**Hand-over after the visit to the county police and fire service**

They want to photograph accident scenes, roofs and fires from above without calling a helicopter. Surveyors and photographers have asked for the same thing. The product is a coaxial tricopter camera drone: three arms, with two rotors on each. We expect to sell 200 a year.

**What it carries**
- A compact camera, 95 × 52 × 22 mm and 146 g, with a 1/4-20 UNC tripod thread. The full payload is 500 g, camera included.
- The operator tilts the camera from level to straight down and sees a live picture. Rotor shake must not blur the photographs.

**Flight**
- 1,150 g ready to fly with the compact camera.
- 18 minutes of hover with that camera.
- Quiet over a crowd: about 2,000 rpm at the rotors in hover.
- It holds its position by satellite. Lights show red left, green right and white at the rear.

**Size and handling**
- In flight it stays inside a 1.1 m circle and under 250 mm high.
- It travels in a case of 750 × 300 × 250 mm inside, with no loose parts, and is made ready without tools.
- It uses their existing packs: 14.8 V, 2.6 Ah, 75 × 67 × 27 mm, 228 g, XT60 plug. These are changed without tools.
- It can be switched dead from outside, and the flight log's microSD card comes out without opening anything.

**Surroundings**
- Outdoors, −10 to 40 °C, with spray from wet grass and fire hoses.
- It survives a level drop of 0.15 m onto a hard floor at full payload.

**Money**
- Build cost up to €1,500 without camera and battery.
- Tooling up to €20,000 in the first year.

Processes and suppliers are open.

---

## What the loads come to

The pieces chosen below add up to about 1.38 kg with the compact camera, and wiring adds about 0.05 kg. That is over the 1,150 g asked for, so I size everything for the real figure: 1.43 kg with the camera and 1.78 kg (17.5 N) with the full payload.

| Case | Working | Result |
|---|---|---|
| Full thrust of one pod | 4.8 N at 2,000 rpm × (3,400/2,000)² | 14 N |
| Aircraft held by one pod, arm sideways | 17.5 N × 286.5 mm | 5.0 N m at the fold |
| Level drop, full payload | 17.5 N × (0.15 + 0.034 m of leg travel) | 3.2 J, about 11 g |

The 4.8 N is an estimate: 2.6 N from the upper rotor and 2.2 N from the lower.

## Rotors as large as the circle allows

The pods stand on a 293 mm radius, 507 mm apart. Upper rotors are 406 mm across and lower ones 381 mm, so neighbouring upper discs clear each other by 101 mm.

- With 460 mm rotors and a 100 mm gap, the pods move out to 323 mm and the circle grows to 1,107 mm. That is too large.
- With 300 mm rotors, hover power rises about as 406/300, from an estimated 98 to 133 W. The pack then lasts 38.5 Wh × 0.8 / 133 W = 14 minutes. That is too short.

## Turning them slowly

| Drive | For | Against |
|---|---|---|
| Small fast motor with gears | light motor | gear noise and wear, six times over |
| Flat outrunner, direct | quiet, two bearings only | needs a wide stator |

I take the outrunner: a 35 × 6 mm stator wound for 300 rpm/V, which gives 0.032 N m per ampere. At 4 mm high it would be rated at 15.4 W and run a tenth over that with the full payload, even though the aircraft would be 0.06 kg lighter. The pods have no room for a wider one, so it grows in height, and the rating with it, to about 15.4 × 6/4 = 23 W.

- **Available:** 23 W nominal × 0.82 / 209 rad/s = 0.090 N m at 2,000 rpm, and 0.16 N m at 5 A.
- **Needed:** about 0.051 N m at 1.43 kg. At 1.78 kg this becomes 0.051 × 1.78/1.43 = 0.063 N m at about 2,200 rpm, or 18 W. That leaves more than a fifth in hand, as the torque is an estimate.

Two 683 bearings, 12.5 mm apart, carry the 3 mm shaft. The rotor is screwed to the bell that holds the magnets, so drive torque never passes through the shaft.

## Arms to keep out of tune with the blades

Two blades at 2,000 to 2,500 rpm pass an arm at 67 to 83 Hz. Stiffness therefore decides the tube, not strength. I choose a 16 × 14 mm high-modulus carbon tube:

- EI = 230 GPa × 1,331 mm⁴ = 306 N m².
- With 258 mm free and 0.19 kg at the end, √(3EI/L³m)/2π is about 84 Hz.
- Fibre of half that modulus gives 60 Hz, close under hover.

Hover with the full payload, at 2,200 rpm or 73 Hz, lies 11 Hz lower on paper. But the sum takes the fold as rigid, and the give and play of trunnions and plates bring the arm's frequency down. It must be measured on a locked arm before release, and the root or tube stiffened if it comes near 73 Hz. Bursts above about 2,500 rpm still reach the arm's own frequency, so the flight controller must be set not to linger there.

## Into the case without loose parts

Arms that unplug would pack smallest, but they are loose parts with contacts to keep clean. Instead the two front arms swing 120° aft. The rear arm stays fixed, because the folded length of 665 mm already fits.

Each front root turns on hollow trunnions between two plates 20 mm apart. Full thrust loads each trunnion with 14 × 286.5/21.5 = 190 N, or about 11 MPa on a 1.5 mm plate. A sprung pin 12.5 mm from the pivot locks the arm. Held by one pod, the pin sees 5.0 N m / 12.5 mm = 400 N, and the lower trunnion about as much. A clamp screw would do the same job, but it takes longer and can be forgotten.

## Wires through the fold

Each pod holds its own double speed controller. Only a supply pair and a signal lead then pass the hinge, instead of six motor leads. They rise through the upper trunnion, so folding twists them and does not bend them. Their second plugs are fitted after threading, since no plug passes the 6.6 mm bush.

## A steady, tilting camera

The mount hangs on four oil dampers with springs of 0.7 N/mm in front and 0.25 N/mm behind. The front pair is splayed by 25°, so together they give 1.65 N/mm upright. With about 0.21 kg hanging, √(1,650/0.21)/2π = 14 Hz, well under the rotors' 33 Hz. Plain rubber blocks soft enough for this would let the camera sway. The dampers turn on pins instead, and a cross strut guides the mount sideways.

The tilt servo is rated at 0.08 N m. A 500 g payload 10 mm off the axis asks 0.05 N m.

## Landing without hitting the lens

The lens clears the floor by about 41 mm at its worst tilt, and the dampers give way by up to 7 mm, so the legs have 34 mm of travel. Two sprung bows of 11 × 2.5 mm strip take the drop, and store an estimated 3.4 J before the camera touches. Rigid legs would pass the shock on to the arms.

A screw hole would leave only 7.6 mm of the strip's width, and raise the stress there by 11/7.6, or 45%. So each bow has a 3 mm lobe beside each hole, which leaves 10.6 mm. The lobes point aft, away from the lock pins, and the leg clamps' ridges are interrupted to make room for them.

## Battery, boards and shells

The battery lies on top, under a canopy that unclips by hand. The power board sits behind it. The flight board with its compass goes in the nose, away from the heavy currents, and the satellite receiver looks up through the nylon roof. A sealed switch hangs under the canopy's right edge.

## What each piece is made of

I plan the tooling budget around three moulds, still to be quoted. They go to the rotors and the pod halves, whose thin aerofoils and deep ribs would be slow to cut. Everything else is made without a mould or die of its own.

| Pieces | A year | Material and process | What it asks of the shape |
|---|---|---|---|
| Upper and lower rotors | 600 + 600 | PA6-GF30, moulded | 0.6 mm edges, hub reamed afterwards |
| Pod halves | 1,200 | PA6-GF30, moulded | one shape for top and bottom, 0.6° draft |
| Pod sleeves | 600 | phenolic laminate tube | plain cylinder, two side holes |
| Motor bases, bells | 1,200 each | 6061, turned | round and drilled; the bell's rotor bar is milled |
| Shafts, lock pins | 1,200 and 400 | 420 stainless, turned, hardened, ground | plain diameters |
| Arm roots | 600 | 7075, milled | few set-ups |
| Plates, yoke, strut, cradle floor, hub clamps | 200 each, 1,200 clamps | 7075, laser-cut | flat; fits reamed |
| Leg bows | 400 | 7075 strip, laser-cut and rolled | 25 mm knees, lobes beside the screw holes |
| Skids | 400 | 7075 tube | slotted for the legs |
| Tray, canopy, belly, carrier, small brackets | 200 and up | PA12, printed from powder | free shape, thin walls |
| Lock springs | 400 | 304 stainless wire, coiled | 12 mm long when fitted |
| Power, flight and speed controller boards | 200, 200 and 600 | FR4 circuit boards, varnished after soldering | flat, with outlines that fit the tray and the pods |

Carbon rotors and legs would be lighter, but they need lay-up moulds and hand work. They aren't priced yet, so the excess mass stays open until the buyer answers.

Motor kits, bearings, arm tubes, dampers, servo, lights, radio, receiver and video transmitter are bought.

## Putting it together

1. Press the bearings on shaft and base so that no force passes through the balls, then bond the stator.
2. Bond and dowel each arm into its root, thread the wires, and close the pod round the arm. Plug in the motors and screw them on.
3. Screw the bows and the damped mount under the lower plate.
4. Set in the lock pins and arms, and close with the upper plate.
5. Add the tray, boards, belly, gimbal and camera. Balanced rotors follow, then the battery and the canopy.

A rotor changes with two screws. A front arm comes out once the tray and upper plate are off.

## Check against the brief

| Target | Verdict |
|---|---|
| 500 g payload | Met by estimate: each motor takes 18 W of its 23 W nominal; heating to be tested |
| 1,150 g with camera | Missed: about 1,430 g estimated; about two fifths of the excess lies in the nylon rotors and the aluminium landing gear. Question to the buyer: is this mass acceptable, or should we price carbon rotors and legs, which would cure only part of it? |
| 18 min hover | 38.5 Wh × 0.8 / 98 W = 19 min; to be tested. That is 5% over on an estimated power, and a pack at −10 °C gives less: its cold capacity must be worked in, and mass taken off if the time falls short |
| About 2,000 rpm in hover | 2,000 × √(14.0/14.4) = 1,970 rpm; to be tested |
| 1.1 m circle, 250 mm high | Met: 992 mm and 226 mm |
| Case 750 × 300 × 250 mm, no loose parts, no tools | Met: 665 × 251 × 226 mm, rotors parked along the arms |
| Existing pack, changed without tools | Met with the arms open: the tray holds 75 × 67 × 27 mm with 1 mm for swelling, and strap and canopy open by hand. Folded and without its battery, the aircraft tips back; the skids must reach further aft |
| Camera fit; tilt level to straight down | Met: 95 mm camera between cheeks 99 mm apart, on a 1/4-20 screw; 90° of tilt |
| Live picture, sharp photographs | To be tested |
| Satellite hold | To be tested |
| Lights | Met: one in each pod |
| Outside switch, card | Met: slider under the canopy's edge, slot in the nose |
| −10 to 40 °C, spray | To be tested; the power board and speed controllers are varnished, and the motors have only bearing shields. Water on the flight board could bring the aircraft down on people, so it doesn't rely on the shells alone: it is varnished too, with sockets and barometer masked. The model doesn't specify the varnish yet; if spray passes the shields, the motors need sealed bearings |
| 0.15 m drop | To be tested: 3.2 J against an estimated 3.4 J, with the legs near yield, at their screw holes too. The stress at the holes' edges must be worked out first, and the bows widened if it is too high |
| €1,500 build, €20,000 tooling | Not costed: pieces and moulds must be quoted before release; served by three moulds, identical pod halves, six like motors, and sheet, strip and printed pieces elsewhere |

## Open points

- **Needed before the rotor moulds are ordered:** the buyer's answer on mass. Carbon rotors and legs would have to be designed and priced; the model doesn't have them.

design.py (build123d, millimetres) builds the pieces and their assembly, and ends with product, the parts list, where each made piece names the folder of its shop programs. Its other words: bodies: what moves as one, the first standing still; joins: how the copies of a body hold; joints: a tree, each at 0 in the pose drawn; after: joints that move first; holds_by: the pair that keeps a setting, or hand, or load; stops: copies that meet at the end of a range; loops: pins that close a linkage; springs: their two ends; cables: drawn only; order: each copy with the way it comes from, and how far; show: about six seconds of the product at work; in_place: wound, tied or threaded where it sits; yearly: how many are made in a year; spec: the ratings, loads, sizes and flows of such a product; drives: what moves each axis; tools: tool points with their payload; balances: it walks, flies, swims or balances; tolerances: datums, sizes and fits that matter, by piece. Part 1 of 3:

FILE: design.py
"""Coaxial tricopter camera drone: three arms, six direct-drive rotors, folding front arms, tilting camera.
+x points to the tail and -y to the aircraft's left; the origin lies on the floor, under the middle of the three pods."""

from functools import cache
from math import atan2, copysign, cos, degrees, hypot, pi, radians, sin, tan

from build123d import *


# Layout
POD_CIRCLE = 293  # radius on which the three pods stand
ARM_Z = 165
ARM_D, ARM_WALL = 16, 1
ARM_SWEEP = 52  # front arms, from the nose
FRONT_REACH = 286.5  # from the folding axis to the pod
FOLD = 120
POD_X, POD_Y = -POD_CIRCLE / 2, POD_CIRCLE * sin(radians(60))
PIVOT_X, PIVOT_Y = POD_X + FRONT_REACH * cos(radians(ARM_SWEEP)), POD_Y - FRONT_REACH * sin(radians(ARM_SWEEP))
ROTOR_ANGLES = (-24, -91, 151, -137, -136, -109)  # left, right, rear; upper before lower
TILT, TILT_RANGE = 20, 90
GLUE = 0.1  # gap on each side of a bonded tube or tongue

# Screw holes
M3_CORE, M3_CLEAR = 2.5, 3.4
M2_CLEAR, M2_PILOT, M2_SINK = 2.4, 1.8, 4.8  # also for the 2.2 thread-forming screws
INSERT_D, INSERT_L = 3, 4
PIN_D, PIN_L, PIN_THREAD, PIN_HEAD, PIN_HEAD_T = 3, 4, 3.8, 5, 2  # M2 shoulder screw; its shoulder seats on a sunk insert
LIMITER_D, LIMITER_BORE, LIMITER_HEAD, LIMITER_HEAD_T, LIMITER_SINK = 5, 3.2, 7, 0.8, 7.4  # takes an M3 screw's force past the nylon
LIMITER_L = 2  # in the tray's feet and the belly's pads
PRESS, SLIP = 0.01, 0.02  # reamed under and over a dowel

# Pod: the arm comes from -x, the light looks toward +x
POD_D = 47
SLEEVE_L, SLEEVE_WALL, SLEEVE_ARM_HOLE, SLEEVE_PLAY = 42, 0.6, ARM_D + 0.5, 0.1
RING_TOP, RING_WALL = 34, 1
SEAT_Z, SEAT_T = 26, 1.5  # motor seat
SPIGOT_Z, SPIGOT_PLAY = 18, 0.35
SADDLE_L, SADDLE_W, SADDLE_WALL, POD_RIB, SPLIT = 11.4, 19, 1.5, 1.3, 0.15  # the box that bears on the arm, at its root
WALL_FILLET, RIB_FILLET = 0.6, 0.4  # inside corners between walls, and at the roots of ribs and bosses
CLAMP_X, CLAMP_Y, CLAMP_BOSS, CLAMP_HEAD_Z, CLAMP_NUT_Z = -11, 11.5, 7.4, 3, 8
PEG_D, PEG_Z, PEG_HOLE, PEG_BOSS = 2.9, 6, 3, 3.6  # keys the pod to its arm
MOTOR_BOSS, MOTOR_BOSS_Z = 4.8, 19
WIRE_X, POD_VENT, POD_VENT_ANGLES = 14, 6, (-100, 36, 68, 100)
PLUG_WINDOW, PLUG_WINDOW_R = [(3.5, -16.6), (21, -16.6), (21, 2.5), (10.3, 2.5), (10.3, -4), (3.5, -4)], 20.2  # a finger reaches the motor's socket here
GROMMET_D, GROMMET_L, GROMMET_BORE, GROMMET_FLANGE = 14.2, 3, 12, 1  # lines the arm's mouth; the XT30 plug passes it, and the wires slide in it
ARM_END = -4
ESC_X, ESC_W, ESC_H, ESC_RIB_Y, ESC_RIB_Z = 3, 41, 36, 18, 15.5  # in the ribs' slots and between the spigots
BOARD_T, POWER_T = 1, 1.6
LIGHT_D, LIGHT_STAR, LIGHT_X = 7, 20, 18.5
DRAFT = 0.6

# Motor: z = 0 is its seat in the pod
SHAFT_D, SHAFT_END, SHAFT_TIP = 3, -4, 29
SHAFT_FLAT, SHAFT_FLAT_L, SHAFT_FIT = 1.2, 4, [0, 0.004]  # k5
CLIP_GROOVE, CLIP_T, SHIM_D, SHIM_T = 2.3, 0.6, 4.2, 0.3  # DIN 6799 size 2.3
BEARING_D, BEARING_W, BEARING_SEAT = 7, 3, 6.99  # 683, pressed in against a shoulder
TUBE_D, TUBE_BORE, TUBE_END, TUBE_TOP = 8.8, 6, -1.8, 13.7
BASE_D, BASE_SHOULDER, BASE_TOP, BASE_CIRCLE, BASE_VENT = 20, 3, 7.5, 6.7, 3.8
BASE_VENT_ANGLES = (40, 80)  # two between each pair of screws
STATOR_BORE, STATOR_YOKE, STATOR_D, STATOR_STACK, SLOTS, COIL_RISE = 19, 22, 35, 6, 12, 1.8
MAGNET_RING_D, MAGNET_RING_WALL, MAGNET_Z, MAGNET_H, MAGNET_W, POLES, AIR_GAP = 40, 0.7, 2.5, 7, 6, 14, 0.3
BELL_D, BELL_RIM, BELL_STEP, BELL_TOP, BELL_ROUND = 44.4, 8.4, 13, 15, 2
BELL_FLOOR, BELL_BORE = TUBE_TOP + SHIM_T, SHAFT_D + 0.02
MAGNET_SEAT, MAGNET_LEDGE, STATOR_SEAT = MAGNET_RING_D + 0.06, 0.6, STATOR_BORE - 0.06
VENT_D, VENT_CIRCLE, VENTS = 11, 13, 6
NECK_D, BAR_Z, BAR_TOP, BAR_L, BAR_W, ROTOR_SCREWS = 6, 18, 22.5, 24, 8, 18
GRUB_Z = (BAR_Z + BAR_TOP) / 2
EDGE = 0.3  # lead-in chamfers

HUB_T, HUB_W, HUB_HOLE, CAMBER, BLADE_EDGE = 4, 14, SHAFT_D + SLIP, 0.045, 0.6
HUB_Z = SEAT_Z + BAR_TOP + HUB_T / 2
HUB_CLAMP_W, HUB_CLAMP_T, HUB_CLAMP_HOLE = 7, 1.5, 3.2  # spreads the two screws' force over the nylon
# radius, leading edge ahead and above the hub, chord, pitch, thickness
UPPER_BLADE = [(12, 7.5, 0, 36, 0, HUB_T), (17, 7.5, 1.2, 37, 11, 3.6), (23, 7.5, 4, 39, 33, 2.7), (30, 8, 5, 43, 35, 2.3), (45, 10, 3.2, 46, 26, 2.4),
               (70, 10, 0, 41, 18.5, 2.3), (100, 8, -3.3, 32, 13, 2), (140, 6.5, -7.5, 24.5, 9.5, 1.5), (180, 5.5, -12.7, 18, 7, 1),
               (190, 5, -14, 16, 6.5, 0.9), (197, 4, -13, 13, 6.5, 0.9), (203, 2, -8.5, 9, 6.5, 0.9)]
LOWER_BLADE = [(12, 7.5, 0, 36, 0, HUB_T), (17, 7.5, 2, 38, 11, 3.6), (23, 7.5, 6.5, 41, 34, 2.7), (30, 8, 8.8, 46, 35, 2.3), (45, 10, 7.5, 48, 29, 2.3),
               (70, 10.5, 4, 41, 20.5, 2.2), (100, 9, 1, 32.5, 14.5, 1.9), (135, 6.5, -2.7, 25, 11.5, 1.4), (168, 5, -6.4, 19, 9.5, 1),
               (178, 5, -7.2, 16.5, 9, 0.9), (184, 4, -6.5, 13, 8.5, 0.9), (190.5, 2, -3.3, 9, 8.5, 0.9)]
BLADE_ROOT = [(16, -8), (19, -12.5), (22.5, -21)]  # from the hub strip back to the trailing edge

PLATE_T, POST_D, POST_L = 1.5, 5, 20
PLATE_Z = ARM_Z - POST_L / 2 - PLATE_T  # underside of the lower plate
DECK_Z = ARM_Z + POST_L / 2 + PLATE_T  # top of the upper plate
BOW_XS, NOSE_POST = (-13, 47), (-40, 16)  # posts
PLATE_OUTLINE, PLATE_ROUND = [(-45, 20), (-13, 24), (7, 40.5), (37, 38), (63.5, 19)], 5  # half of it
WINDOWS = [(-28.5, 25, 24), (3, 26, 30), (49, 17, 22)]  # x, length, width
SIDE_WINDOW, SIDE_ROUND = [(-6.5, 19), (11, 19), (10, 28), (3, 30), (-6.5, 22.5)], 2  # between the front bow and each arm's stop
CABLE_X, CABLE_SLOT, DROP_X = 28, (17, 11), 24.5
EYELET_BORE, EYELET_HOLE, EYELET_D, EYELET_LIP = 11, 14, 18, 1.5  # rubber grommet in each plate

# Folding roots and their locks
ROOT_H, ROOT_TAIL, ROOT_ROUND, ROOT_PASSAGE = 18.4, 9.2, 4, 9
SOCKET_X, SOCKET_D, SOCKET_L, SOCKET_BORE = 8, 18.2, 20, ARM_D + 2 * GLUE
KEY_D, KEY_L, KEY_AT = 2, 18, 12  # an upright dowel through socket and arm, from the socket's floor; it sets the rotors' axis plumb
PIVOT_D, PIVOT_BORE, PIVOT_PLAY, PIVOT_TOP = 12, 9.2, 0.08, POST_L / 2 + PLATE_T + EDGE
LINER_BORE, LINER_D, LINER_L = 6.6, 9.6, 5  # rubber bushes that keep the wires off the roots' edges
WASHER_D, WASHER_T = 16, 1  # neoprene, squeezed by a fifth
LOCK_R, LOCK_LOBE, LOCK_BORE, LOCK_HOLE, LOCK_SLOT, LOCK_PLAY, LOCK_TRAVEL = 12.5, 5.2, 7.5, 6.5, 3.3, 0.06, 3
LOCK_COLLAR, LOCK_LEAD, LOCK_OVERRUN = 6.2, 0.5, 0.5  # the holes lie half a degree past the stops, so the pin drops while the arm is pressed home
LOCK_STEM, LOCK_STEM_L, LOCK_COLLAR_L, LOCK_TOP, LOCK_CUP, LOCK_FLOOR = 3, 12, 2, 13, 5.7, 4
SPRING_D, SPRING_WIRE, SPRING_FREE, SPRING_COILS = 5.2, 0.5, 16, 7
SPRING_L = LOCK_TOP + LOCK_TRAVEL - LOCK_FLOOR
STOP_ALONG, STOP_ASIDE = 18, (SOCKET_D + POST_D) / 2  # set against the locked arm in the play of its screws
STOP_X = PIVOT_X - STOP_ALONG * cos(radians(ARM_SWEEP)) - STOP_ASIDE * sin(radians(ARM_SWEEP))
STOP_Y = PIVOT_Y + STOP_ALONG * sin(radians(ARM_SWEEP)) - STOP_ASIDE * cos(radians(ARM_SWEEP))
FOLDED = radians(180 - ARM_SWEEP - FOLD)
POST_Y = PIVOT_Y - (STOP_ASIDE - (BOW_XS[1] - PIVOT_X) * sin(FOLDED)) / cos(FOLDED)  # the rear posts stop the folded arms
REAR_ROOT_X, REAR_SHOULDER, FLANGE_L, EAR_Y, EAR_TAP = 40, 2, 6, 16.5, 8
DOWEL_D, DOWEL_L, DOWEL_PROUD, DOWEL_Y = 2.5, 8, 2, 11.7  # two in each face of the rear root reach through the plates, to keep the trunnions' holes in line
REAR_ROOT_L = REAR_SHOULDER + SOCKET_L
EAR_X = REAR_ROOT_L - FLANGE_L / 2
FRONT_ARM_L = FRONT_REACH + ARM_END - SOCKET_X
REAR_ARM_L = POD_CIRCLE + ARM_END - REAR_ROOT_X - REAR_SHOULDER
POSTS = [(x, s * y) for x, y in (NOSE_POST, (BOW_XS[0], POST_Y), (BOW_XS[1], POST_Y), (STOP_X, STOP_Y)) for s in (-1, 1)]
EARS, DOWELS = ([(REAR_ROOT_X + EAR_X, s * y) for s in (-1, 1)] for y in (EAR_Y, DOWEL_Y))

# Body shells
SEAM_Z, SHELL_WALL, FULLNESS = 181, 0.9, 2.3
NOSE_X, TAIL_X, BODY_HALF, TAIL_HALF, NOSE_L = -121, 86, 57, 53, 100
CREST_X, CANOPY_H, CANOPY_FULLNESS = 20, 45, 2.15
BELLY_H, CHIN_L, BELLY_END, BELLY_STEP_X = 35, 55, -3, -24
NOSE_SCREWS, RECESS_D, RECESS_L, RECESS_TURN, FLANGE_T = [(-101, s * 29) for s in (-1, 1)], 5.5, 7, 125, 2
TAIL_NOTCH_R, TAIL_NOTCH_DEPTH, TAIL_ROUND = 20, 5, 8
CREST_VENT, THUMB_AT, THUMB_R = 2.5, (77, 42), 16  # the barometer breathes through the crest; a thumb lifts the canopy at the dimple in its tail
CARD_AT, CARD_TURN, CARD_SLOT, CARD_Z = (-92, -37), 30, (14, 2.4), 187
DISH_R, DISH_RISE, DISH_BACK = 8, 1.5, 0.2  # a fingertip follows the card in until it latches
BELLY_BOSS = 10
LIP_T, LIP_H, LIP_GAP, LIP_ROOT, LIP_XS = 0.9, 2.5, 0.3, 2, (-115, -24)  # the belly's lip stands inside the canopy's rim
# The canopy lifts off by hand: its four catches spring outward over the tray's edge
FRONT_CATCH, REAR_CATCH = (-30, 45), (56, 40)  # their inner faces
CATCHES = [(x, s * y) for x, y in (FRONT_CATCH, REAR_CATCH) for s in (-1, 1)]
CATCH_W, CATCH_T, CATCH_ROOT, CATCH_BARB, CATCH_LAND, CATCH_LEAD, CATCH_HOLD, CATCH_SEAT = 10, 3, 15.5, 0.8, 0.7, 30, 60, 1.5
ROOF_RIB_Z, ROOF_RIB_ROUND = 32.5, 20  # two ribs arch over the battery from one front catch to the other and keep the shell from spreading

# Tray with battery and boards
TRAY_Z, TRAY_T, FENCE_T, FENCE_H, FOOT_D = SEAM_Z - 2, 2, 1.5, 6, 9.5
TRAY_OUTLINE = [(-103, 15), (-80, 28), (-68, 38), (18, 38), (18, 17), (40, 17), (40, 38), (80, 38)]
TRAY_WINDOWS = [(-52, 0, 10, 44), (-25, 0, 20, 44), (1, 0, 24, 56), (-69, 0, 10, 40), (-85, 0, 12, 16)]
TRAY_POCKETS, TRAY_SKIN = [(64.5, 0, 24, 58), (45.5, 0, 9, 24)], 0.8  # closed above, so that no spray reaches the power board from below
OUTRIGGER, NOTCH_PLAY, TRAY_EAR_D, TRAY_EAR_H, TRAY_EAR_ARM = (15, 14), 0.3, 5, 4.5, (3, 2.5)
SWITCH_AT, SWITCH, SWITCH_EARS, SWITCH_SCREWS, SWITCH_PAD = (38, 44), (11.5, 5.7, 5), (19.5, 5.7, 1.5), 15, (26, 9)  # its slider hangs under the canopy's right edge
SLIDER, SWITCH_TRAVEL = (3, 3, 6), 3
KEEL_Y, KEEL_H, KEEL_XS = 26, 6, (-78, -15)
BATTERY, BATTERY_ROUND, BATTERY_X, SWELL, BATTERY_PAD = (75, 67, 27), 3, -20.5, 1, (70, 46, 1)
STRAP_X, STRAP_W, STRAP_T = -26, 14, 1
BOARD_Z, BOARD_BOSS, SOFT_D, SOFT_T, SOFT_FREE, SOFT_BOSS_L = 184, 6, 6, 1, 1.2, 7  # the shoulder screws squeeze each soft washer by a sixth
POWER_TOP, FLIGHT_TOP = BOARD_Z + POWER_T, BOARD_Z + SOFT_T + BOARD_T
POWER_X, POWER_SIZE, POWER_HOLES = 60, (40, 76), [(x, y) for x in (44, 76) for y in (-34, 34)]
FLIGHT_OUTLINE = [(-109, 14), (-96, 19), (-96, 29), (-80, 41), (-62, 45)]
CARD_BACK, CARD_TONGUE = 8.9, (16.6, 12, 0.1)  # the socket's place behind the slot; width, length and setback of the board under it
FLIGHT_HOLES = [(x, s * y) for x, y in ((-99, 11), (-66, 33)) for s in (-1, 1)]
SHELF_Z, RECEIVER, RADIO, RADIO_X, WHIP_L = 197, (20, 20, 7), (33, 24, 4), -78, 22
FENCE_X = BATTERY_X - BATTERY[0] / 2 - SWELL - FENCE_T
RECEIVER_X = FENCE_X - RECEIVER[0] / 2
# Sockets on the power board and the flight board (x, y), and on the speed controller (y, z)
POWER_SOCKETS = {"battery": (71, 6), "left": (50, -26.8), "right": (50, 22.6), "rear": (50, -7.5), "flight": (56, 33), "servo": (43.5, 2.5), "video": (43.5, 11.5),
                 "switch": (67.5, 33)}
BATTERY_PITCH, ARM_PITCH = 7.2, 5  # XT60 and XT30
# The XT60 lies flat, with its mouth to the left: its axis above the board, its pins to the end of the plug's sleeves, and the leads' bend of three diameters
BATTERY_PLUG_Z, BATTERY_PLUG_L, BATTERY_BEND = 4.1, 32.5, 11
FLIGHT_SOCKETS = {"left": (-67, -23), "right": (-67, 23), "rear": (-74, 23), "power": (-77, 33), "receiver": (-91, 21), "radio": (-104, 0)}
SIGNAL_AT, SIGNAL_PINS = (11.3, 14.1), 1.85  # the pins lie above the socket's middle; the controller's XT30 stands on the arm's axis and reaches into its mouth
LAMP_AT, LAMP_PINS = (8.3, 15), 4.6  # the socket's mouth, and its pins below that
PHASE_Y, PHASE_PITCH, PHASE_Z, PLUG_RISE, PLUG_OUT = -11, 2.5, 3.6, 2.5, 18.4  # pins of the upper motor's Nano-Fit socket; the lower one's lie opposite
PLUG_TOP, LEAD_Y, LEAD_ZS = 212, 39, (193, 196)  # ways of the wires under the canopy

LEG_W, LEG_T, LEG_SPLAY, KNEE_R, LEG_TONGUE = 11, 2.5, 21, 25, 3.1
LEG_LOBE, LEG_LOBE_ROOM = [(2.5, 13), (LEG_W / 2 + 3, 3)], 17  # half of it; it makes up for a screw hole, on the side away from the lock pins
TRACK, SKID_D, SKID_WALL, SKID_L, SKID_X, SKID_MITRE = 243, 8, 0.5, 308, 4, 56
SKID_SLOT = (LEG_W + LEG_T + 2 * GLUE, LEG_T + 2 * GLUE)
CORE_L, SKID_PIN_D, SKID_PINS = 20, 2, 5.6  # at each leg a bonded core fills the tube, and two spring pins pass through tube, core and leg
TIP_L, TIP_NOSE, TIP_SPIGOT = 14, 0.8, 6  # the slanted ends are plugs, so that the thin tube has no cutting edge
LEG_CLAMP_T, LEG_CLAMP_HALF, LEG_CLAMP_BACK, LUG_D, LUG_L = 4, 33.5, 10.8, 7, 9
LEG_CLAMP_WINDOW = (8, 11)

YOKE_T = 2
YOKE_HALF, YOKE_TOP, YOKE_BAR, YOKE_LEG, YOKE_END, YOKE_ROUND, YOKE_SCREW_Y = 61, 118, 10, 7, 71, 7, 44
TILT_X, TILT_Z, BLOCK_SCREWS = 17, 77, 6
DAMPER_L, DAMPER_D, EYE_D, EYE_T, DAMPER_SPLAY = 26, 6.5, 5.5, 3, 25
EYE_BORE, EYE_PLAY = PIN_D + SLIP, 0.1  # on each side of an eye
DAMPER_CAP, DAMPER_BODY, DAMPER_NOSE = (4, 6.5), (5.9, 21.2), (3, 22)  # from the upper eye: the cap's two ends; diameter and end of body and nose
DAMPER_BORE, DAMPER_ROOF, DAMPER_FLOOR, DAMPER_ROD, PISTON_T, DAMPER_OUT = 4.7, 5, 20.2, 2, 1.5, 7
DAMPER_SPRING_D, DAMPER_SPRING_WIRES, DAMPER_SPRING_L, BUFFER_D, BUFFER_T = 4.4, (0.4, 0.3), 12, 3, 1.5
DAMPER_IN = DAMPER_L - EYE_D / 2 - DAMPER_NOSE[1]
HANG_Z, FRONT_HANG_Y, REAR_HANG_Y = PLATE_Z - LEG_T - LEG_CLAMP_T, 30, 10
FRONT_LUG = (FRONT_HANG_Y + DAMPER_L * sin(radians(DAMPER_SPLAY)), HANG_Z - DAMPER_L * cos(radians(DAMPER_SPLAY)))
REAR_LUG = (REAR_HANG_Y, HANG_Z - DAMPER_L)
LUG_XS = [x + LEG_CLAMP_BACK for x in BOW_XS]  # the faces behind which the dampers' eyes lie
EYE_ROOM, STRUT_ROOM, STRUT_PIN_L = EYE_T + 2 * EYE_PLAY, YOKE_T + 2 * EYE_PLAY, 6
STRUT_X, STRUT_Y, STRUT_W = LUG_XS[0] + EYE_ROOM, 25, 6.5  # its upper end shares the left damper's pin
STRUT_L = hypot(STRUT_Y + FRONT_HANG_Y, HANG_Z - FRONT_LUG[1])
CARRIER_T, SPINE_W, SPINE_Z, SPINE_TOP, SPINE_WALL = 8, 8, 114, 122, 1.5
CARRIER_POCKET_Y, CARRIER_POCKET_L = 21, 30  # closed by the yoke
YOKE_VENT_Y, BRACKET_LUG, BRACKET_LUG_D = -13, (12, 14), 8
TRANSMITTER, TRANSMITTER_X = (20, 14, 4), 38
BLOCK_H, BUSH_D, BUSH_L, IDLER_D, IDLER_L = 12, 5, 6, 3, 12
SERVO, SERVO_SHAFT, SERVO_HOLES, SERVO_TABS, SERVO_TAB_T, SERVO_NOSE = (10, 19, 23), 5.5, 28, 32.5, 2, 4
HORN_D, HORN_T, HORN_SCREWS, BRACKET_T, BRACKET_RIM = 17, 2, 12, 5, 2.5
CRADLE_HALF, CHEEK_T, CHEEK_R, FOOT_T, FOOT_H, FLOOR_W, FLOOR_SCREWS = 49.5, 4, 9.5, 6, 8, 20, 12
FLOOR_SLOTS = [(-33, 26, 9), (22, 48, 9)]  # y, length, width
CAMERA, CAMERA_AT, LENS_AT, TRIPOD_Y = (22, 95, 52), (0, 1), (-17, -2), -12
TRIPOD_D, TRIPOD_PITCH, TRIPOD_L, TRIPOD_CLEAR = 6.35, 1.27, 6, 6.6  # 1/4-20 UNC, 4.5 into the camera as ISO 1222 asks
LENS_STEPS = [(46, 5, 4), (34, 11, 0.8), (28, 22, 0.8)]  # diameter, reach from the camera's face, bevel
LENS_BAYONET = [(34, 0, 2), (38, 2, 2)]  # diameter, depth in the camera, length

UP = (Align.CENTER, Align.CENTER, Align.MIN)
DOWN = (Align.CENTER, Align.CENTER, Align.MAX)


def half_section(points):
    """A turned piece's half section through (radius, z) points."""
    return Plane.XZ * Face(Wire.make_polygon(points))


def both_sides(half, radius):
    """An outline that is symmetric about the x axis, with round corners."""
    face = Face(Wire.make_polygon([(x, -y) for x, y in half] + half[::-1]))
    return face.fillet_2d(radius, face.vertices())


def cone(d, z0, z1, draft=DRAFT):
    """A round boss or core pin, d across at z0 and narrowing toward z1."""
    lean = abs(z1 - z0) * tan(radians(draft))
    return Solid.revolve(half_section([(0, z0), (d / 2, z0), (d / 2 - lean, z1), (0, z1)]), 360, Axis.Z)


def pin_hole(room, shoulder=PIN_L):
    """For an insert and the end of a shoulder screw that leaves so much room between its head and the face at z = 0."""
    sunk, floor = room - shoulder, room - shoulder - INSERT_L - 0.8
    return Solid.revolve(half_section([(0, 0), (M3_CLEAR / 2, 0), (M3_CLEAR / 2, sunk), (INSERT_D / 2, sunk), (INSERT_D / 2, floor), (0, floor)]), 360, Axis.Z)


def rib(length, width, z0, z1):
    """A moulded rib that hangs from z0 down to z1."""
    lean = (z0 - z1) * tan(radians(DRAFT))
    return Solid.make_loft([Pos(0, 0, z) * Wire.make_rect(length - 2 * less, width - 2 * less) for z, less in ((z0, 0), (z1, lean))], ruled=True)


# ---------------------------------------------------------------- rotors


def blade_row(rows, r):
    """The blade's sizes at radius r, on curves through the rows that never overshoot them."""
    k = max(i for i in range(len(rows) - 1) if rows[i][0] <= r)
    rates = [[(v - u) / (b[0] - a[0]) for u, v in zip(a, b)] for a, b in zip(rows, rows[1:])]
    slopes = [[0] * 6, *([2 * p * q / (p + q) if p * q > 0 else 0 for p, q in zip(a, b)] for a, b in zip(rates, rates[1:])), rates[-1]]
    h = rows[k + 1][0] - rows[k][0]
    t = (r - rows[k][0]) / h
    return [(1 + 2 * t) * (1 - t) ** 2 * a + t * (1 - t) ** 2 * h * p + t * t * (3 - 2 * t) * b + t * t * (t - 1) * h * q
            for a, b, p, q in zip(rows[k], rows[k + 1], slopes[k], slopes[k + 1])][1:]


def blade_stations(rows):
    """Radii of the blade's sections: close together at the root and in the winglet."""
    root, tip = rows[0][0], rows[-1][0] + 1
    return [root + (tip - root) * (0.2 * k / 30 + 0.4 * (1 - cos(pi * k / 30))) for k in range(31)]


def blade_line(rows, r, hand, side):
    """Points along the chord at radius r, a little past both edges: side 1 the back, -1 the face, 0 the camber line."""
    lead, rise, chord, pitch, thick = blade_row(rows, r)
    formed = min((r - rows[0][0]) / (rows[3][0] - rows[0][0]), 1)
    width, slope = chord * cos(radians(pitch)), tan(radians(pitch))
    arch = CAMBER * formed * chord / cos(radians(pitch))
    points = []
    for k in range(7):
        s = (-2 + (width + 4) * k / 6) / width
        fall = slope - 4 * arch * (1 - 2 * s) / width
        wall = thick - formed * (thick - BLADE_EDGE) * min(1 - 6.75 * s * (1 - s) ** 2, 1)
        points.append(Vector(r, hand * (lead - s * width), rise - s * width * slope + 4 * arch * s * (1 - s) + side * wall * hypot(1, fall) / 2))
    return points


def chordwise(points):
    return Edge.make_spline(points, parameters=list(range(len(points))))


def rotor(rows, hand):
    """Two cambered blades with upturned tips on a flat hub strip; hand 1 turns anticlockwise from above."""
    sections = []
    for r in blade_stations(rows):
        back, face = blade_line(rows, r, hand, 1), blade_line(rows, r, hand, -1)
        sections.append(Wire([chordwise(back), Edge.make_line(back[-1], face[-1]), chordwise(face[::-1]), Edge.make_line(face[0], back[0])]))
    root, tip = rows[0][0], rows[-1][0]
    leading = [(r, hand * lead) for r, lead, *_ in rows[3:-1]]
    trailing = [(r, hand * (lead - chord * cos(radians(pitch)))) for r, lead, _, chord, pitch, _ in rows[3:-1]]
    with BuildPart() as blade:
        with BuildSketch():
            with BuildLine():
                Line((root, -hand * HUB_W / 2), (root, hand * HUB_W / 2))
                Spline((root, hand * HUB_W / 2), (rows[2][0] - 2, hand * HUB_W / 2), *leading)
                ThreePointArc(leading[-1], (tip, (leading[-1][1] + trailing[-1][1]) / 2), trailing[-1])
                Spline(*trailing)
                Spline((root, -hand * HUB_W / 2), *[(r, hand * y) for r, y in BLADE_ROOT], trailing[0])
            make_face()
        extrude(amount=40, both=True)
        add(Solid.make_loft(sections), mode=Mode.INTERSECT)
    with BuildPart() as piece:
        Box(2 * root, HUB_W, HUB_T)
        with PolarLocations(0, 2):
            add(blade.part)
        Hole(HUB_HOLE / 2)
        with GridLocations(ROTOR_SCREWS, 0, 2, 1):
            Hole(M2_CLEAR / 2)
    return piece.part


def make_hub_clamp():
    with BuildPart() as piece:
        with BuildSketch():
            SlotOverall(BAR_L, HUB_CLAMP_W)
        extrude(amount=HUB_CLAMP_T)
        Hole(HUB_CLAMP_HOLE / 2)
        with GridLocations(ROTOR_SCREWS, 0, 2, 1):
            Hole(M2_CLEAR / 2)
    return piece.part


def make_upper_rotor():
    return rotor(UPPER_BLADE, -1)


def make_lower_rotor():
    return rotor(LOWER_BLADE, 1)


# ---------------------------------------------------------------- motors


def make_motor_base():
    tube, seat, bearing, bore = TUBE_D / 2, STATOR_SEAT / 2, BEARING_SEAT / 2, TUBE_BORE / 2
    with BuildPart() as piece:
        revolve(half_section([
            (bearing + 0.2, TUBE_END), (tube - 0.2, TUBE_END), (tube, TUBE_END + 0.2), (tube, 0), (BASE_D / 2, 0), (BASE_D / 2, BASE_SHOULDER),
            (seat, BASE_SHOULDER), (seat, BASE_TOP - EDGE), (seat - EDGE, BASE_TOP), (tube, BASE_TOP), (tube, TUBE_TOP - 0.2), (tube - 0.2, TUBE_TOP),
            (bearing + 0.2, TUBE_TOP), (bearing, TUBE_TOP - 0.2), (bearing, TUBE_TOP - BEARING_W), (bore, TUBE_TOP - BEARING_W),
            (bore, TUBE_END + BEARING_W), (bearing, TUBE_END + BEARING_W), (bearing, TUBE_END + 0.2)]), Axis.Z)
        with PolarLocations(BASE_CIRCLE, 3):
            Hole(M2_CLEAR / 2)
        for angle in BASE_VENT_ANGLES:
            with PolarLocations(BASE_CIRCLE, 3, angle):
                Hole(BASE_VENT / 2)
    return piece.part


def make_motor_bell():
    """The turning end of the pod: a vented cup for the magnet ring, a neck, and the bar that carries the rotor."""
    rim, seat = BELL_D / 2, MAGNET_SEAT / 2
    with BuildPart() as piece:
        with BuildSketch(Plane.XZ) as section:
            Polygon((0, BELL_FLOOR), (seat - MAGNET_LEDGE, BELL_FLOOR), (seat - MAGNET_LEDGE, BELL_STEP), (seat, BELL_STEP), (seat, BELL_RIM + EDGE), (seat + EDGE, BELL_RIM),
                    (rim, BELL_RIM), (rim, BELL_TOP), (NECK_D / 2, BELL_TOP), (NECK_D / 2, BAR_Z), (0, BAR_Z), align=None)
            fillet(section.vertices().group_by(Axis.X)[-1].sort_by(Axis.Y)[-1], BELL_ROUND)
        revolve(axis=Axis.Z)
        with Locations((0, 0, BELL_FLOOR)), PolarLocations(VENT_CIRCLE, VENTS, 180 / VENTS):
            Cylinder(VENT_D / 2, BELL_TOP - BELL_FLOOR, align=UP, mode=Mode.SUBTRACT)
        with BuildSketch(Plane.XY.offset(BAR_Z)):
            Circle(BAR_L / 2)
            Rectangle(2 * BAR_L, BAR_W, mode=Mode.INTERSECT)
        extrude(amount=BAR_TOP - BAR_Z)
        Hole(BELL_BORE / 2)
        with Locations((0, 0, BAR_TOP)), GridLocations(ROTOR_SCREWS, 0, 2, 1):
            Hole(1, BAR_TOP - BAR_Z)
        with Locations(Plane.XZ.offset(BAR_W / 2) * Pos(0, GRUB_Z)):
            Hole(1, BAR_W / 2)
    return piece.part


def make_motor_shaft():
    r, groove = SHAFT_D / 2, TUBE_END - SHIM_T
    with BuildPart() as piece:
        revolve(half_section([
            (0, SHAFT_END), (r - EDGE, SHAFT_END), (r, SHAFT_END + EDGE), (r, groove - CLIP_T - 0.05), (CLIP_GROOVE / 2, groove - CLIP_T - 0.05),
            (CLIP_GROOVE / 2, groove), (r, groove), (r, SHAFT_TIP - EDGE), (r - EDGE, SHAFT_TIP), (0, SHAFT_TIP)]), Axis.Z)
        with Locations((0, -SHAFT_FLAT - 1, GRUB_Z)):
            Box(2 * SHAFT_D, 2, SHAFT_FLAT_L, mode=Mode.SUBTRACT)
    return piece.part


def make_stator():
    shoe, tooth = STATOR_D / 2 - 0.9, 2.2
    with BuildPart() as piece:
        with BuildSketch():
            Circle(STATOR_D / 2)
            Circle(shoe, mode=Mode.SUBTRACT)
            with PolarLocations(shoe, SLOTS, 180 / SLOTS):
                Rectangle(4, 1.6, mode=Mode.SUBTRACT)
            with PolarLocations((shoe + STATOR_YOKE / 2) / 2, SLOTS):
                Rectangle(shoe - STATOR_YOKE / 2 + 0.6, tooth)
            Circle(STATOR_YOKE / 2)
            Circle(STATOR_BORE / 2, mode=Mode.SUBTRACT)
        extrude(amount=STATOR_STACK)
        with BuildSketch(Plane.YZ.offset(STATOR_YOKE / 2 + 0.3)) as coil:
            with Locations((0, STATOR_STACK / 2)):
                RectangleRounded(tooth + 3, STATOR_STACK + 2 * COIL_RISE, 2)
        winding = extrude(amount=shoe - STATOR_YOKE / 2 - 0.8, mode=Mode.PRIVATE)
        with PolarLocations(0, SLOTS):
            add(winding)
    return piece.part


def make_magnet_ring():
    inside, face = MAGNET_RING_D / 2 - MAGNET_RING_WALL, STATOR_D / 2 + AIR_GAP
    with BuildPart() as piece:
        with BuildSketch():
            Circle(MAGNET_RING_D / 2)
            Circle(inside, mode=Mode.SUBTRACT)
        extrude(amount=BELL_STEP - MAGNET_Z)
        with PolarLocations((inside + face) / 2 + 0.05, POLES):
            Box(inside - face + 0.1, MAGNET_W, MAGNET_H, align=UP)
    return piece.part


def ring(bore, outside, height):
    with BuildPart() as piece:
        Cylinder(outside / 2, height, align=UP)
        Hole(bore / 2)
    return piece.part


def make_bearing_inner():
    return ring(SHAFT_D, 4.3, BEARING_W)


def make_bearing_outer():
    with BuildPart() as piece:
        revolve(half_section([(2.85, 0), (BEARING_D / 2, 0), (BEARING_D / 2, BEARING_W), (2.85, BEARING_W), (2.85, BEARING_W - 0.3),
                              (2.2, BEARING_W - 0.3), (2.2, 0.3), (2.85, 0.3)]), Axis.Z)
    return piece.part


def make_shim():
    return ring(SHAFT_D + 0.05, SHIM_D, SHIM_T)


def open_ring(groove, outside, thick, mouth):
    """A retaining ring that is open toward +x."""
    with BuildPart() as piece:
        Cylinder(outside / 2, thick, align=UP)
        Hole(groove / 2)
        Box(outside, mouth, thick, align=(Align.MIN, Align.CENTER, Align.MIN), mode=Mode.SUBTRACT)
    return piece.part


def make_e_clip():
    return open_ring(CLIP_GROOVE, 6, CLIP_T, 1.95)


# ---------------------------------------------------------------- pods and arms


def pod_pins():
    """The holes of a pod half that are cored from the motor's side."""
    top = SEAT_Z + 1
    pins = [Pos(CLAMP_X, y, 0) * cone(M2_SINK + 0.4, top, z) for y, z in ((CLAMP_Y, CLAMP_HEAD_Z), (-CLAMP_Y, CLAMP_NUT_Z))]
    pins += [Pos(CLAMP_X, y, SPLIT) * Solid.make_cylinder(d / 2, CLAMP_NUT_Z) for y, d in ((CLAMP_Y, M2_CLEAR), (-CLAMP_Y, M2_PILOT))]
    pins += [Rot(0, 0, a) * Pos(BASE_CIRCLE, 0, MOTOR_BOSS_Z) * Solid.make_cylinder(M2_PILOT / 2, top - MOTOR_BOSS_Z) for a in (0, 120, 240)]
    return pins


def drafted(outline, z0, z1):
    """An outline that hangs from z0 down to z1, and narrows on the way."""
    with BuildPart() as piece:
        extrude(Pos(0, 0, z0) * outline, z1 - z0)
        levels = piece.faces().sort_by(Axis.Z)
        draft(levels[1:-1], Plane.XY.offset(z0).reverse(), DRAFT)
    return piece.part


def pod_saddle():
    """The box that bears on the arm, between its two screw bosses; a rib across it carries the peg."""
    under, pocket = SEAT_Z - SEAT_T, CLAMP_Y - CLAMP_BOSS / 2 - POD_RIB / 2
    with BuildSketch() as outline:
        Rectangle(SADDLE_L, SADDLE_W)
        with GridLocations(0, 2 * CLAMP_Y, 1, 2):
            Circle(CLAMP_BOSS / 2)
        fillet(outline.vertices(), WALL_FILLET)
        with GridLocations(0, pocket + POD_RIB, 1, 2):
            Rectangle(SADDLE_L - 2 * SADDLE_WALL, pocket, mode=Mode.SUBTRACT)
        Circle(PEG_BOSS / 2)
        fillet([corner for wire in outline.face().inner_wires() for corner in wire.vertices()], WALL_FILLET)
    with BuildPart() as piece:
        add(drafted(outline.sketch, under, SPLIT))
        Cylinder(ARM_D / 2, POD_D, rotation=(0, 90, 0), mode=Mode.SUBTRACT)
        add(cone(PEG_D, ARM_D / 2 + 1, PEG_Z))
    return piece.part


def make_pod_half():
    """End ring, motor seat and half of the arm's clamp; two of them, one turned over, close the sleeve."""
    lean, shoulder, under = tan(radians(DRAFT)), SLEEVE_L / 2, SEAT_Z - SEAT_T
    outer, spigot = POD_D / 2, POD_D / 2 - SLEEVE_WALL - SPIGOT_PLAY / 2
    inner, skirt, rise = outer - RING_WALL, spigot - RING_WALL, RING_TOP - shoulder
    with BuildPart() as piece:
        revolve(half_section([
            (0, under), (skirt - (under - SPIGOT_Z) * lean, under), (skirt, SPIGOT_Z), (spigot - 0.5, SPIGOT_Z), (spigot - (shoulder - SPIGOT_Z - 0.5) * lean, SPIGOT_Z + 0.5),
            (spigot, shoulder), (outer, shoulder), (outer - (rise - EDGE) * lean, RING_TOP - EDGE), (outer - rise * lean - EDGE, RING_TOP),
            (inner, RING_TOP), (inner - (RING_TOP - SEAT_Z) * lean, SEAT_Z), (0, SEAT_Z)]), Axis.Z)
        fillet(piece.edges().filter_by_position(Axis.Z, under, SEAT_Z).filter_by(GeomType.CIRCLE), WALL_FILLET)
        with Locations((CLAMP_X, 0)):
            add(pod_saddle())
        with PolarLocations(BASE_CIRCLE, 3):
            add(cone(MOTOR_BOSS, under, MOTOR_BOSS_Z))
        fillet(piece.edges(Select.NEW).filter_by_position(Axis.Z, MOTOR_BOSS_Z + 1, under - 1), WALL_FILLET)
        with Locations((ESC_X + BOARD_T / 2, ESC_RIB_Y), (ESC_X + BOARD_T / 2, -ESC_RIB_Y)):
            add(rib(BOARD_T + 4, POD_RIB, under, ESC_RIB_Z))
            Box(BOARD_T + 0.2, 2 * POD_RIB, ESC_H + 0.2, mode=Mode.SUBTRACT)
        ceilings = piece.faces().filter_by(Plane.XY).filter_by_position(Axis.Z, under, under).sort_by(SortBy.AREA)
        fillet([edge for wire in [*ceilings[-1].inner_wires(), *ceilings[:-1].wires()] for edge in wire.edges()], RIB_FILLET)
        add(cone(TUBE_D + 0.25, MOTOR_BOSS_Z - 1, SEAT_Z), mode=Mode.SUBTRACT)
        with BuildSketch(Plane.XY.offset(under)) as openings:
            Polygon(*PLUG_WINDOW, align=None)
            Circle(PLUG_WINDOW_R, mode=Mode.INTERSECT)
            fillet(openings.vertices(), 2.5)
            with Locations([Rot(0, 0, a) * Pos(WIRE_X, 0) for a in POD_VENT_ANGLES]):
                Circle(POD_VENT / 2)
        extrude(amount=SEAT_T, mode=Mode.SUBTRACT)
        for pin in pod_pins():
            add(pin, mode=Mode.SUBTRACT)
    return piece.part


def make_pod_sleeve():
    with BuildPart() as piece:
        Cylinder(POD_D / 2, SLEEVE_L - SLEEVE_PLAY)
        Hole(POD_D / 2 - SLEEVE_WALL)
        with Locations(Plane.YZ.offset(POD_D / 2)):
            Hole(LIGHT_D / 2, POD_D / 2)
        with Locations(Plane.YZ.reverse().offset(POD_D / 2)):
            Hole(SLEEVE_ARM_HOLE / 2, POD_D / 2)
    return piece.part


def make_light():
    """A 1 W emitter on its round aluminium board; the lens points along +z."""
    reach = POD_D / 2 - LIGHT_X + 1
    with BuildPart() as piece:
        Cylinder(LIGHT_STAR / 2, 1.6, align=UP)
        Cylinder(LIGHT_D / 2 - 0.05, reach, align=UP)
        fillet(piece.edges().sort_by(Axis.Z)[-1], 1)
    return piece.part


def arm(length):
    """A tube from the pod's end at x = 0 toward -x, with upright cross holes for the pod's pegs and the root's dowel."""
    with BuildPart() as piece:
        with BuildSketch(Plane.YZ):
            Circle(ARM_D / 2)
            Circle(ARM_D / 2 - ARM_WALL, mode=Mode.SUBTRACT)
        extrude(amount=-length)
        with Locations((CLAMP_X - ARM_END, 0, 0)):
            Hole(PEG_HOLE / 2)
        with Locations((KEY_AT - length, 0, 0)):
            Hole((KEY_D + SLIP) / 2)
    return piece.part


def make_front_arm():
    return arm(FRONT_ARM_L)


def make_rear_arm():
    return arm(REAR_ARM_L)


def make_grommet():
    """Its flange bears on the arm's end at z = 0."""
    bore, shank, flange = GROMMET_BORE / 2, GROMMET_D / 2, ARM_D / 2
    with BuildPart() as piece:
        revolve(half_section([(bore, -GROMMET_L), (shank - EDGE, -GROMMET_L), (shank, EDGE - GROMMET_L), (shank, 0), (flange, 0), (flange, GROMMET_FLANGE),
                              (bore + EDGE, GROMMET_FLANGE), (bore, GROMMET_FLANGE - EDGE)]), Axis.Z)
    return piece.part


def socket(start):
    """The bore for a bonded arm, with its lead-in."""
    r, end = SOCKET_BORE / 2, start + SOCKET_L
    return Solid.revolve(Face(Wire.make_polygon([(start, 0), (end, 0), (end, r + EDGE), (end - EDGE, r), (start, r)])), 360, Axis.X)


def root_outline():
    """The wedge that runs from the socket's shoulder past the pivot to the lock pin."""
    tail = -LOCK_R - LOCK_LOBE
    with BuildSketch() as outline:
        Polygon((tail, -ROOT_TAIL / 2), (SOCKET_X, -ROOT_H / 2), (SOCKET_X, ROOT_H / 2), (tail, ROOT_TAIL / 2), align=None)
        fillet(outline.vertices().group_by(Axis.X)[0], ROOT_ROUND)
    return outline.sketch


def make_front_root():
    """Swings between the plates on two hollow trunnions; the arm's wires rise through the upper one, along the folding axis."""
    with BuildPart() as piece:
        extrude(root_outline(), ROOT_H / 2, both=True)
        Cylinder((PIVOT_D - PIVOT_PLAY) / 2, 2 * PIVOT_TOP)
        ends = piece.edges().group_by(Axis.Z)
        chamfer(ends[0] + ends[-1], EDGE)
        with BuildSketch(Plane.YZ.offset(SOCKET_X)):
            Circle(SOCKET_D / 2)
        extrude(amount=SOCKET_L)
        add(socket(SOCKET_X), mode=Mode.SUBTRACT)
        with Locations(Plane.YZ.offset(SOCKET_X)):
            Hole(ROOT_PASSAGE / 2, SOCKET_X)
        Hole(PIVOT_BORE / 2)
        with Locations((SOCKET_X + KEY_AT, 0)):
            Hole((KEY_D - PRESS) / 2)
        with Locations((-LOCK_R, 0, -POST_L / 2)):
            Hole(LOCK_BORE / 2, LOCK_TOP + LOCK_TRAVEL)
    return piece.part


def make_rear_root():
    """The rear arm's socket, with a flange that is dowelled and screwed to both plates."""
    with BuildPart() as piece:
        with BuildSketch(Plane.YZ):
            Circle(SOCKET_D / 2)
        extrude(amount=REAR_ROOT_L)
        with BuildSketch(Plane.YZ.offset(REAR_ROOT_L)):
            RectangleRounded(2 * EAR_Y + FLANGE_L, POST_L, 0.5)
        extrude(amount=-FLANGE_L)
        add(socket(REAR_SHOULDER), mode=Mode.SUBTRACT)
        with Locations(Plane.YZ):
            Hole(ROOT_PASSAGE / 2)
        with Locations((REAR_SHOULDER + KEY_AT, 0)):
            Hole((KEY_D - PRESS) / 2)
        with Locations((EAR_X, -DOWEL_Y), (EAR_X, DOWEL_Y)):
            Hole((DOWEL_D - PRESS) / 2)
        with Locations((EAR_X, -EAR_Y), (EAR_X, EAR_Y)):
            Hole(M3_CORE / 2)
            with Locations((0, 0, -POST_L / 2), (0, 0, POST_L / 2)):
                Hole(3 / 2, EAR_TAP)
    return piece.part


def make_lock_pin():
    """Its collar locks the arm; pushed up by the stem, the stem runs in the plate's slot. z = 0 rests on the lower plate."""
    stem, collar, body, cup = LOCK_STEM / 2, LOCK_COLLAR / 2, (LOCK_BORE - LOCK_PLAY) / 2, LOCK_CUP / 2
    with BuildPart() as piece:
        revolve(half_section([
            (0, -LOCK_STEM_L), (stem - 0.5, -LOCK_STEM_L), (stem, 0.5 - LOCK_STEM_L), (stem, -LOCK_COLLAR_L), (collar - LOCK_LEAD, -LOCK_COLLAR_L),
            (collar, LOCK_LEAD - LOCK_COLLAR_L), (collar, 0), (body, 0), (body, LOCK_TOP - 2 * EDGE), (body - EDGE, LOCK_TOP), (cup, LOCK_TOP),
            (cup, LOCK_FLOOR), (0, LOCK_FLOOR)]), Axis.Z)
    return piece.part


def make_lock_spring():
    return ring(SPRING_D - 2 * SPRING_WIRE, SPRING_D, SPRING_L)


# ---------------------------------------------------------------- centre frame


def lock_place(side, folded):
    """Where the lock pin stands when the arm on that side is folded by so many degrees."""
    angle = radians(ARM_SWEEP + folded)
    return PIVOT_X + LOCK_R * cos(angle), side * (PIVOT_Y - LOCK_R * sin(angle))


PIVOTS = [(PIVOT_X, s * PIVOT_Y) for s in (-1, 1)]
LOCK_HOLES = [lock_place(s, folded) for s in (-1, 1) for folded in (-LOCK_OVERRUN, FOLD + LOCK_OVERRUN)]


def centre_plate(locks=False, allowance=0.0):
    """allowance: what the laser leaves in the holes that are reamed; it leaves out those for the dowels."""
    with BuildPart() as piece:
        with BuildSketch():
            add(both_sides(PLATE_OUTLINE, PLATE_ROUND))
            for x, length, width in WINDOWS:
                with Locations((x, 0)):
                    RectangleRounded(length, width, PLATE_ROUND, mode=Mode.SUBTRACT)
            for side in (-1, 1):
                window = Face(Wire.make_polygon([(x, side * y) for x, y in SIDE_WINDOW[::side]]))
                add(window.fillet_2d(SIDE_ROUND, window.vertices()), mode=Mode.SUBTRACT)
            for side in (-1, 1) * locks:
                SlotArc(Edge.make_three_point_arc(*[lock_place(side, a) for a in (0, FOLD / 2, FOLD)]), LOCK_SLOT, mode=Mode.SUBTRACT)
        extrude(amount=PLATE_T)
        with Locations(POSTS + EARS):
            Hole(M3_CLEAR / 2)
        with Locations((CABLE_X, 0)):
            Hole(EYELET_HOLE / 2)
        with Locations(PIVOTS):
            Hole((PIVOT_D - allowance) / 2)
        if not allowance:
            with Locations(DOWELS):
                Hole((DOWEL_D + SLIP) / 2)
        if locks:
            with Locations(LOCK_HOLES):
                Hole((LOCK_HOLE - allowance) / 2)
    return piece.part


def make_lower_plate():
    return centre_plate(locks=True)


def make_upper_plate():
    return centre_plate()


def make_plate_grommet():
    bore, groove, lip = EYELET_BORE / 2, EYELET_HOLE / 2, EYELET_D / 2
    with BuildPart() as piece:
        revolve(half_section([(bore, -EYELET_LIP), (lip, -EYELET_LIP), (lip, 0), (groove, 0), (groove, PLATE_T), (lip, PLATE_T),
                              (lip, PLATE_T + EYELET_LIP), (bore, PLATE_T + EYELET_LIP)]), Axis.Z)
        ends = piece.edges().group_by(Axis.Z)
        fillet(ends[0] + ends[-1], 1)
    return piece.part


def make_post():
    return ring(3, POST_D, POST_L)


def limiter(length):
    """A headed compression limiter; z = 0 bears on the metal, and the screw's head on its top."""
    with BuildPart() as piece:
        Cylinder(LIMITER_D / 2, length, align=UP)
        with Locations((0, 0, length)):
            Cylinder(LIMITER_HEAD / 2, LIMITER_HEAD_T, align=DOWN)
        Hole(LIMITER_BORE / 2)
    return piece.part

def make_tray():
    """Carries the battery, both boards, the switch, the radio, the satellite receiver and the canopy; z = 0 is the top of its floor."""
    length, width, _ = BATTERY
    foot, boss = DECK_Z - SEAM_Z, BOARD_Z - SEAM_Z
    with BuildPart() as piece:
        with BuildSketch():
            add(both_sides(TRAY_OUTLINE, 2))
            with Locations([(x, y - copysign(4, y)) for x, y in CATCHES]):
                RectangleRounded(*OUTRIGGER, 1)
            with Locations((SWITCH_AT[0] + 1.5, SWITCH_AT[1])):
                RectangleRounded(*SWITCH_PAD, 2)
            with Locations((SWITCH_AT[0] + SWITCH_SCREWS / 2, SWITCH_AT[1] - SWITCH_PAD[1] / 2)):
                Rectangle(11, SWITCH_PAD[1])
            with Locations([(x, y + copysign(4, y)) for x, y in CATCHES]):
                Rectangle(CATCH_W + 2 * NOTCH_PLAY, 8, mode=Mode.SUBTRACT)
            with Locations(SWITCH_AT):
                Rectangle(SLIDER[0] + SWITCH_TRAVEL + 1, SLIDER[1] + 1, mode=Mode.SUBTRACT)
                with GridLocations(SWITCH_SCREWS, 0, 2, 1):
                    Circle(M2_CLEAR / 2, mode=Mode.SUBTRACT)
            for x, y, along, across in [*TRAY_WINDOWS, (CABLE_X, 0, *CABLE_SLOT)]:
                with Locations((x, y)):
                    RectangleRounded(along, across, 3, mode=Mode.SUBTRACT)
        extrude(amount=-TRAY_T)
        with BuildSketch(Plane.XY.offset(-TRAY_SKIN)):
            for x, y, along, across in TRAY_POCKETS:
                with Locations((x, y)):
                    RectangleRounded(along, across, 3)
        extrude(amount=-TRAY_T, mode=Mode.SUBTRACT)
        with Locations([(sum(KEEL_XS) / 2, s * KEEL_Y, -TRAY_T) for s in (-1, 1)]):
            Box(KEEL_XS[1] - KEEL_XS[0], TRAY_T, KEEL_H, align=DOWN)
        with Locations([(BATTERY_X - 1, s * (width / 2 + SWELL + FENCE_T + 0.5)) for s in (-1, 1)]):
            Box(length, FENCE_T, FENCE_H, align=UP)
        with Locations((BATTERY_X + length / 2 + SWELL + FENCE_T / 2, 0)):
            Box(FENCE_T, 28, FENCE_H, align=UP)
        with Locations((FENCE_X + FENCE_T / 2, 0)):
            Box(FENCE_T, RECEIVER[1] + 2, SHELF_Z - SEAM_Z, align=UP)
        with Locations((RECEIVER_X, 0, SHELF_Z - SEAM_Z)):
            Box(RECEIVER[0], RECEIVER[1] + 2, TRAY_T, align=DOWN)
        with Locations(POSTS[:2] + POSTS[4:6]):
            Cylinder(FOOT_D / 2, -foot, align=DOWN)
            CounterBoreHole(LIMITER_D / 2, LIMITER_SINK / 2, LIMITER_HEAD_T - foot - LIMITER_L)
        with Locations(POWER_HOLES):
            Cylinder(BOARD_BOSS / 2, boss, align=UP)
        with Locations([(x, y, boss) for x, y in FLIGHT_HOLES]):
            Cylinder(BOARD_BOSS / 2, SOFT_BOSS_L, align=DOWN)
        with BuildSketch():
            for ear, post in zip(NOSE_SCREWS, FLIGHT_HOLES):
                SlotArc(Edge.make_line(ear, post), TRAY_EAR_ARM[0])
        extrude(amount=TRAY_EAR_ARM[1])
        with Locations(NOSE_SCREWS):
            Cylinder(TRAY_EAR_D / 2, TRAY_EAR_H, align=UP)
        with Locations(POWER_HOLES + NOSE_SCREWS):
            Hole(M2_PILOT / 2)
        with Locations(FLIGHT_HOLES):
            Hole(INSERT_D / 2)
        with Locations((STRAP_X, 0, -TRAY_T)):
            Box(STRAP_W + 1, width + 2, STRAP_T + 0.5, align=DOWN, mode=Mode.SUBTRACT)
        with Locations([(STRAP_X, s * (width + STRAP_T) / 2) for s in (-1, 1)]):
            Box(STRAP_W + 1, STRAP_T + 0.6, TRAY_T + 1, align=DOWN, mode=Mode.SUBTRACT)
    return piece.part


def block(size, radius):
    with BuildPart() as piece:
        with BuildSketch():
            RectangleRounded(size[0], size[1], radius)
        extrude(amount=size[2])
    return piece.part


def make_battery():
    with BuildPart() as piece:
        Box(*BATTERY, align=UP)
        fillet(piece.edges().filter_by(Axis.X), BATTERY_ROUND)
    return piece.part


def make_strap():
    width, height = BATTERY[1], BATTERY[2] + BATTERY_PAD[2]
    with BuildPart() as piece:
        with BuildSketch(Plane.YZ) as loop:
            with Locations((0, (height - TRAY_T) / 2)):
                Rectangle(width + 2 * STRAP_T, height + TRAY_T + 2 * STRAP_T)
                Rectangle(width, height + TRAY_T, mode=Mode.SUBTRACT)
            fillet(loop.vertices().group_by(Axis.Y)[-2], BATTERY_ROUND)
            fillet(loop.vertices().group_by(Axis.Y)[-1], BATTERY_ROUND + STRAP_T)
        extrude(amount=STRAP_W / 2, both=True)
    return piece.part


def make_power_board():
    with BuildPart() as piece:
        add(block((*POWER_SIZE, POWER_T), 2))
        with Locations([(x - POWER_X, y) for x, y in POWER_HOLES]):
            Hole(M2_CLEAR / 2)
    return piece.part


def make_flight_board():
    width, length, setback = CARD_TONGUE
    with BuildPart() as piece:
        with BuildSketch() as outline:
            Polygon(*[(x, -y) for x, y in FLIGHT_OUTLINE], *FLIGHT_OUTLINE[::-1], align=None)
            with Locations(Pos(*CARD_AT) * Rot(0, 0, -CARD_TURN) * Pos(0, setback + length / 2)):
                Rectangle(width, length)
            fillet(outline.vertices(), 1)
        extrude(amount=BOARD_T)
        with Locations(FLIGHT_HOLES):
            Hole(M3_CLEAR / 2)
    return piece.part


def make_speed_controller():
    return block((ESC_W, ESC_H, BOARD_T), 1)


def make_soft_washer():
    return ring(PIN_D, SOFT_D, SOFT_FREE)


def make_switch():
    """A slide switch with two tapped ears; z = 0 is its panel face, and the slider hangs below."""
    with BuildPart() as piece:
        Box(*SWITCH, align=UP)
        add(block(SWITCH_EARS, 1))
        Box(SLIDER[0] + SWITCH_TRAVEL, SLIDER[1] + 0.1, SWITCH_EARS[2], align=UP, mode=Mode.SUBTRACT)
        with GridLocations(SWITCH_SCREWS, 0, 2, 1):
            Hole(1)
    return piece.part


def make_slider():
    with BuildPart() as piece:
        with Locations((0, 0, SWITCH_EARS[2])):
            Box(SLIDER[0], SLIDER[1], SLIDER[2] + SWITCH_EARS[2], align=DOWN)
        chamfer(piece.edges().group_by(Axis.Z)[0], EDGE)
    return piece.part


def make_receiver():
    with BuildPart() as piece:
        Box(RECEIVER[0], RECEIVER[1], RECEIVER[2] - 4, align=UP)
        add(block((RECEIVER[0] - 2, RECEIVER[1] - 2, RECEIVER[2]), 2))
    return piece.part


def make_radio():
    with BuildPart() as piece:
        Box(*RADIO, align=DOWN)
        with Locations((RADIO[0] / 2 - 4, RADIO[1] / 2 - 4, -RADIO[2])):
            Cylinder(0.75, WHIP_L, align=DOWN)
    return piece.part


def make_transmitter():
    with BuildPart() as piece:
        Box(*TRANSMITTER, align=UP)
        with Locations((TRANSMITTER[0] / 2 - 3, -TRANSMITTER[1] / 2 + 2, TRANSMITTER[2])):
            Cylinder(0.75, 13, align=UP)
    return piece.part


# ---------------------------------------------------------------- shells


def oval(u, power=2.0):
    return max(1 - abs(u) ** power, 0) ** (1 / power)


def half_width(x, wall):
    widest = NOSE_X + NOSE_L
    if x < widest:
        return (BODY_HALF - wall) * oval((widest - x) / (NOSE_L - wall))
    corner = (TAIL_ROUND - wall) * (1 - oval(max(x - TAIL_X + TAIL_ROUND, 0) / (TAIL_ROUND - wall)))
    return BODY_HALF - wall - (BODY_HALF - TAIL_HALF) * ((x - widest) / (TAIL_X - widest)) ** 4 - corner


def shell_section(x, half, rise, base):
    """A full oval arch across x, from the seam up or down by rise; it is closed at the height base."""
    fine = [Vector(x, half * copysign(abs(cos(t)) ** (2 / FULLNESS), cos(t)), rise * abs(sin(t)) ** (2 / FULLNESS))
            for t in (pi * k / 12 for k in range(1, 12))]
    points = [Vector(x, half, 0), *fine, Vector(x, -half, 0)]
    arch = Edge.make_spline(points, [Vector(0, 0, way * rise * 0.4) for way in (1, -1)], parameters=list(range(13)), scale=False)
    corners = [points[-1], *([Vector(x, -half, base), Vector(x, half, base)] if base else []), points[0]]
    return Wire([arch, *(Edge.make_line(a, b) for a, b in zip(corners, corners[1:]))])


@cache
def canopy_body(wall=0.0):
    """The canopy's outside, or with a wall the room in it; z = 0 is the seam."""
    nose, tail, sections = NOSE_X + wall, TAIL_X - wall, []
    for k in range(29):
        x = nose + (tail - nose) * (1 - cos(pi * (k + 0.6) / 29.2)) / 2
        rise = (CANOPY_H - wall) * oval((x - CREST_X) / (CREST_X - nose if x < CREST_X else tail - CREST_X), CANOPY_FULLNESS)
        sections.append(shell_section(x, half_width(x, wall), rise, -wall))
    return Solid.make_loft(sections)


@cache
def belly_body(wall=0.0):
    nose, end, sections = NOSE_X + wall, BELLY_END + wall, []
    for k in range(19):
        x = nose + (end - nose) * (1 - cos(pi / 2 * (k + 0.72) / 18.72))
        depth = (BELLY_H - wall) * oval(min(x - NOSE_X - CHIN_L, 0) / (CHIN_L - wall))
        sections.append(shell_section(x, half_width(x, wall), -depth, wall))
    return Solid.make_loft(sections)


def to_wall(d):
    """Outlines d across that run from each nose screw out through the shell's wall."""
    with BuildSketch() as outlines:
        for x, y in NOSE_SCREWS:
            with Locations(Pos(x, y) * Rot(0, 0, copysign(RECESS_TURN, y))):
                SlotCenterPoint((RECESS_L, 0), (0, 0), d)
    return outlines.sketch
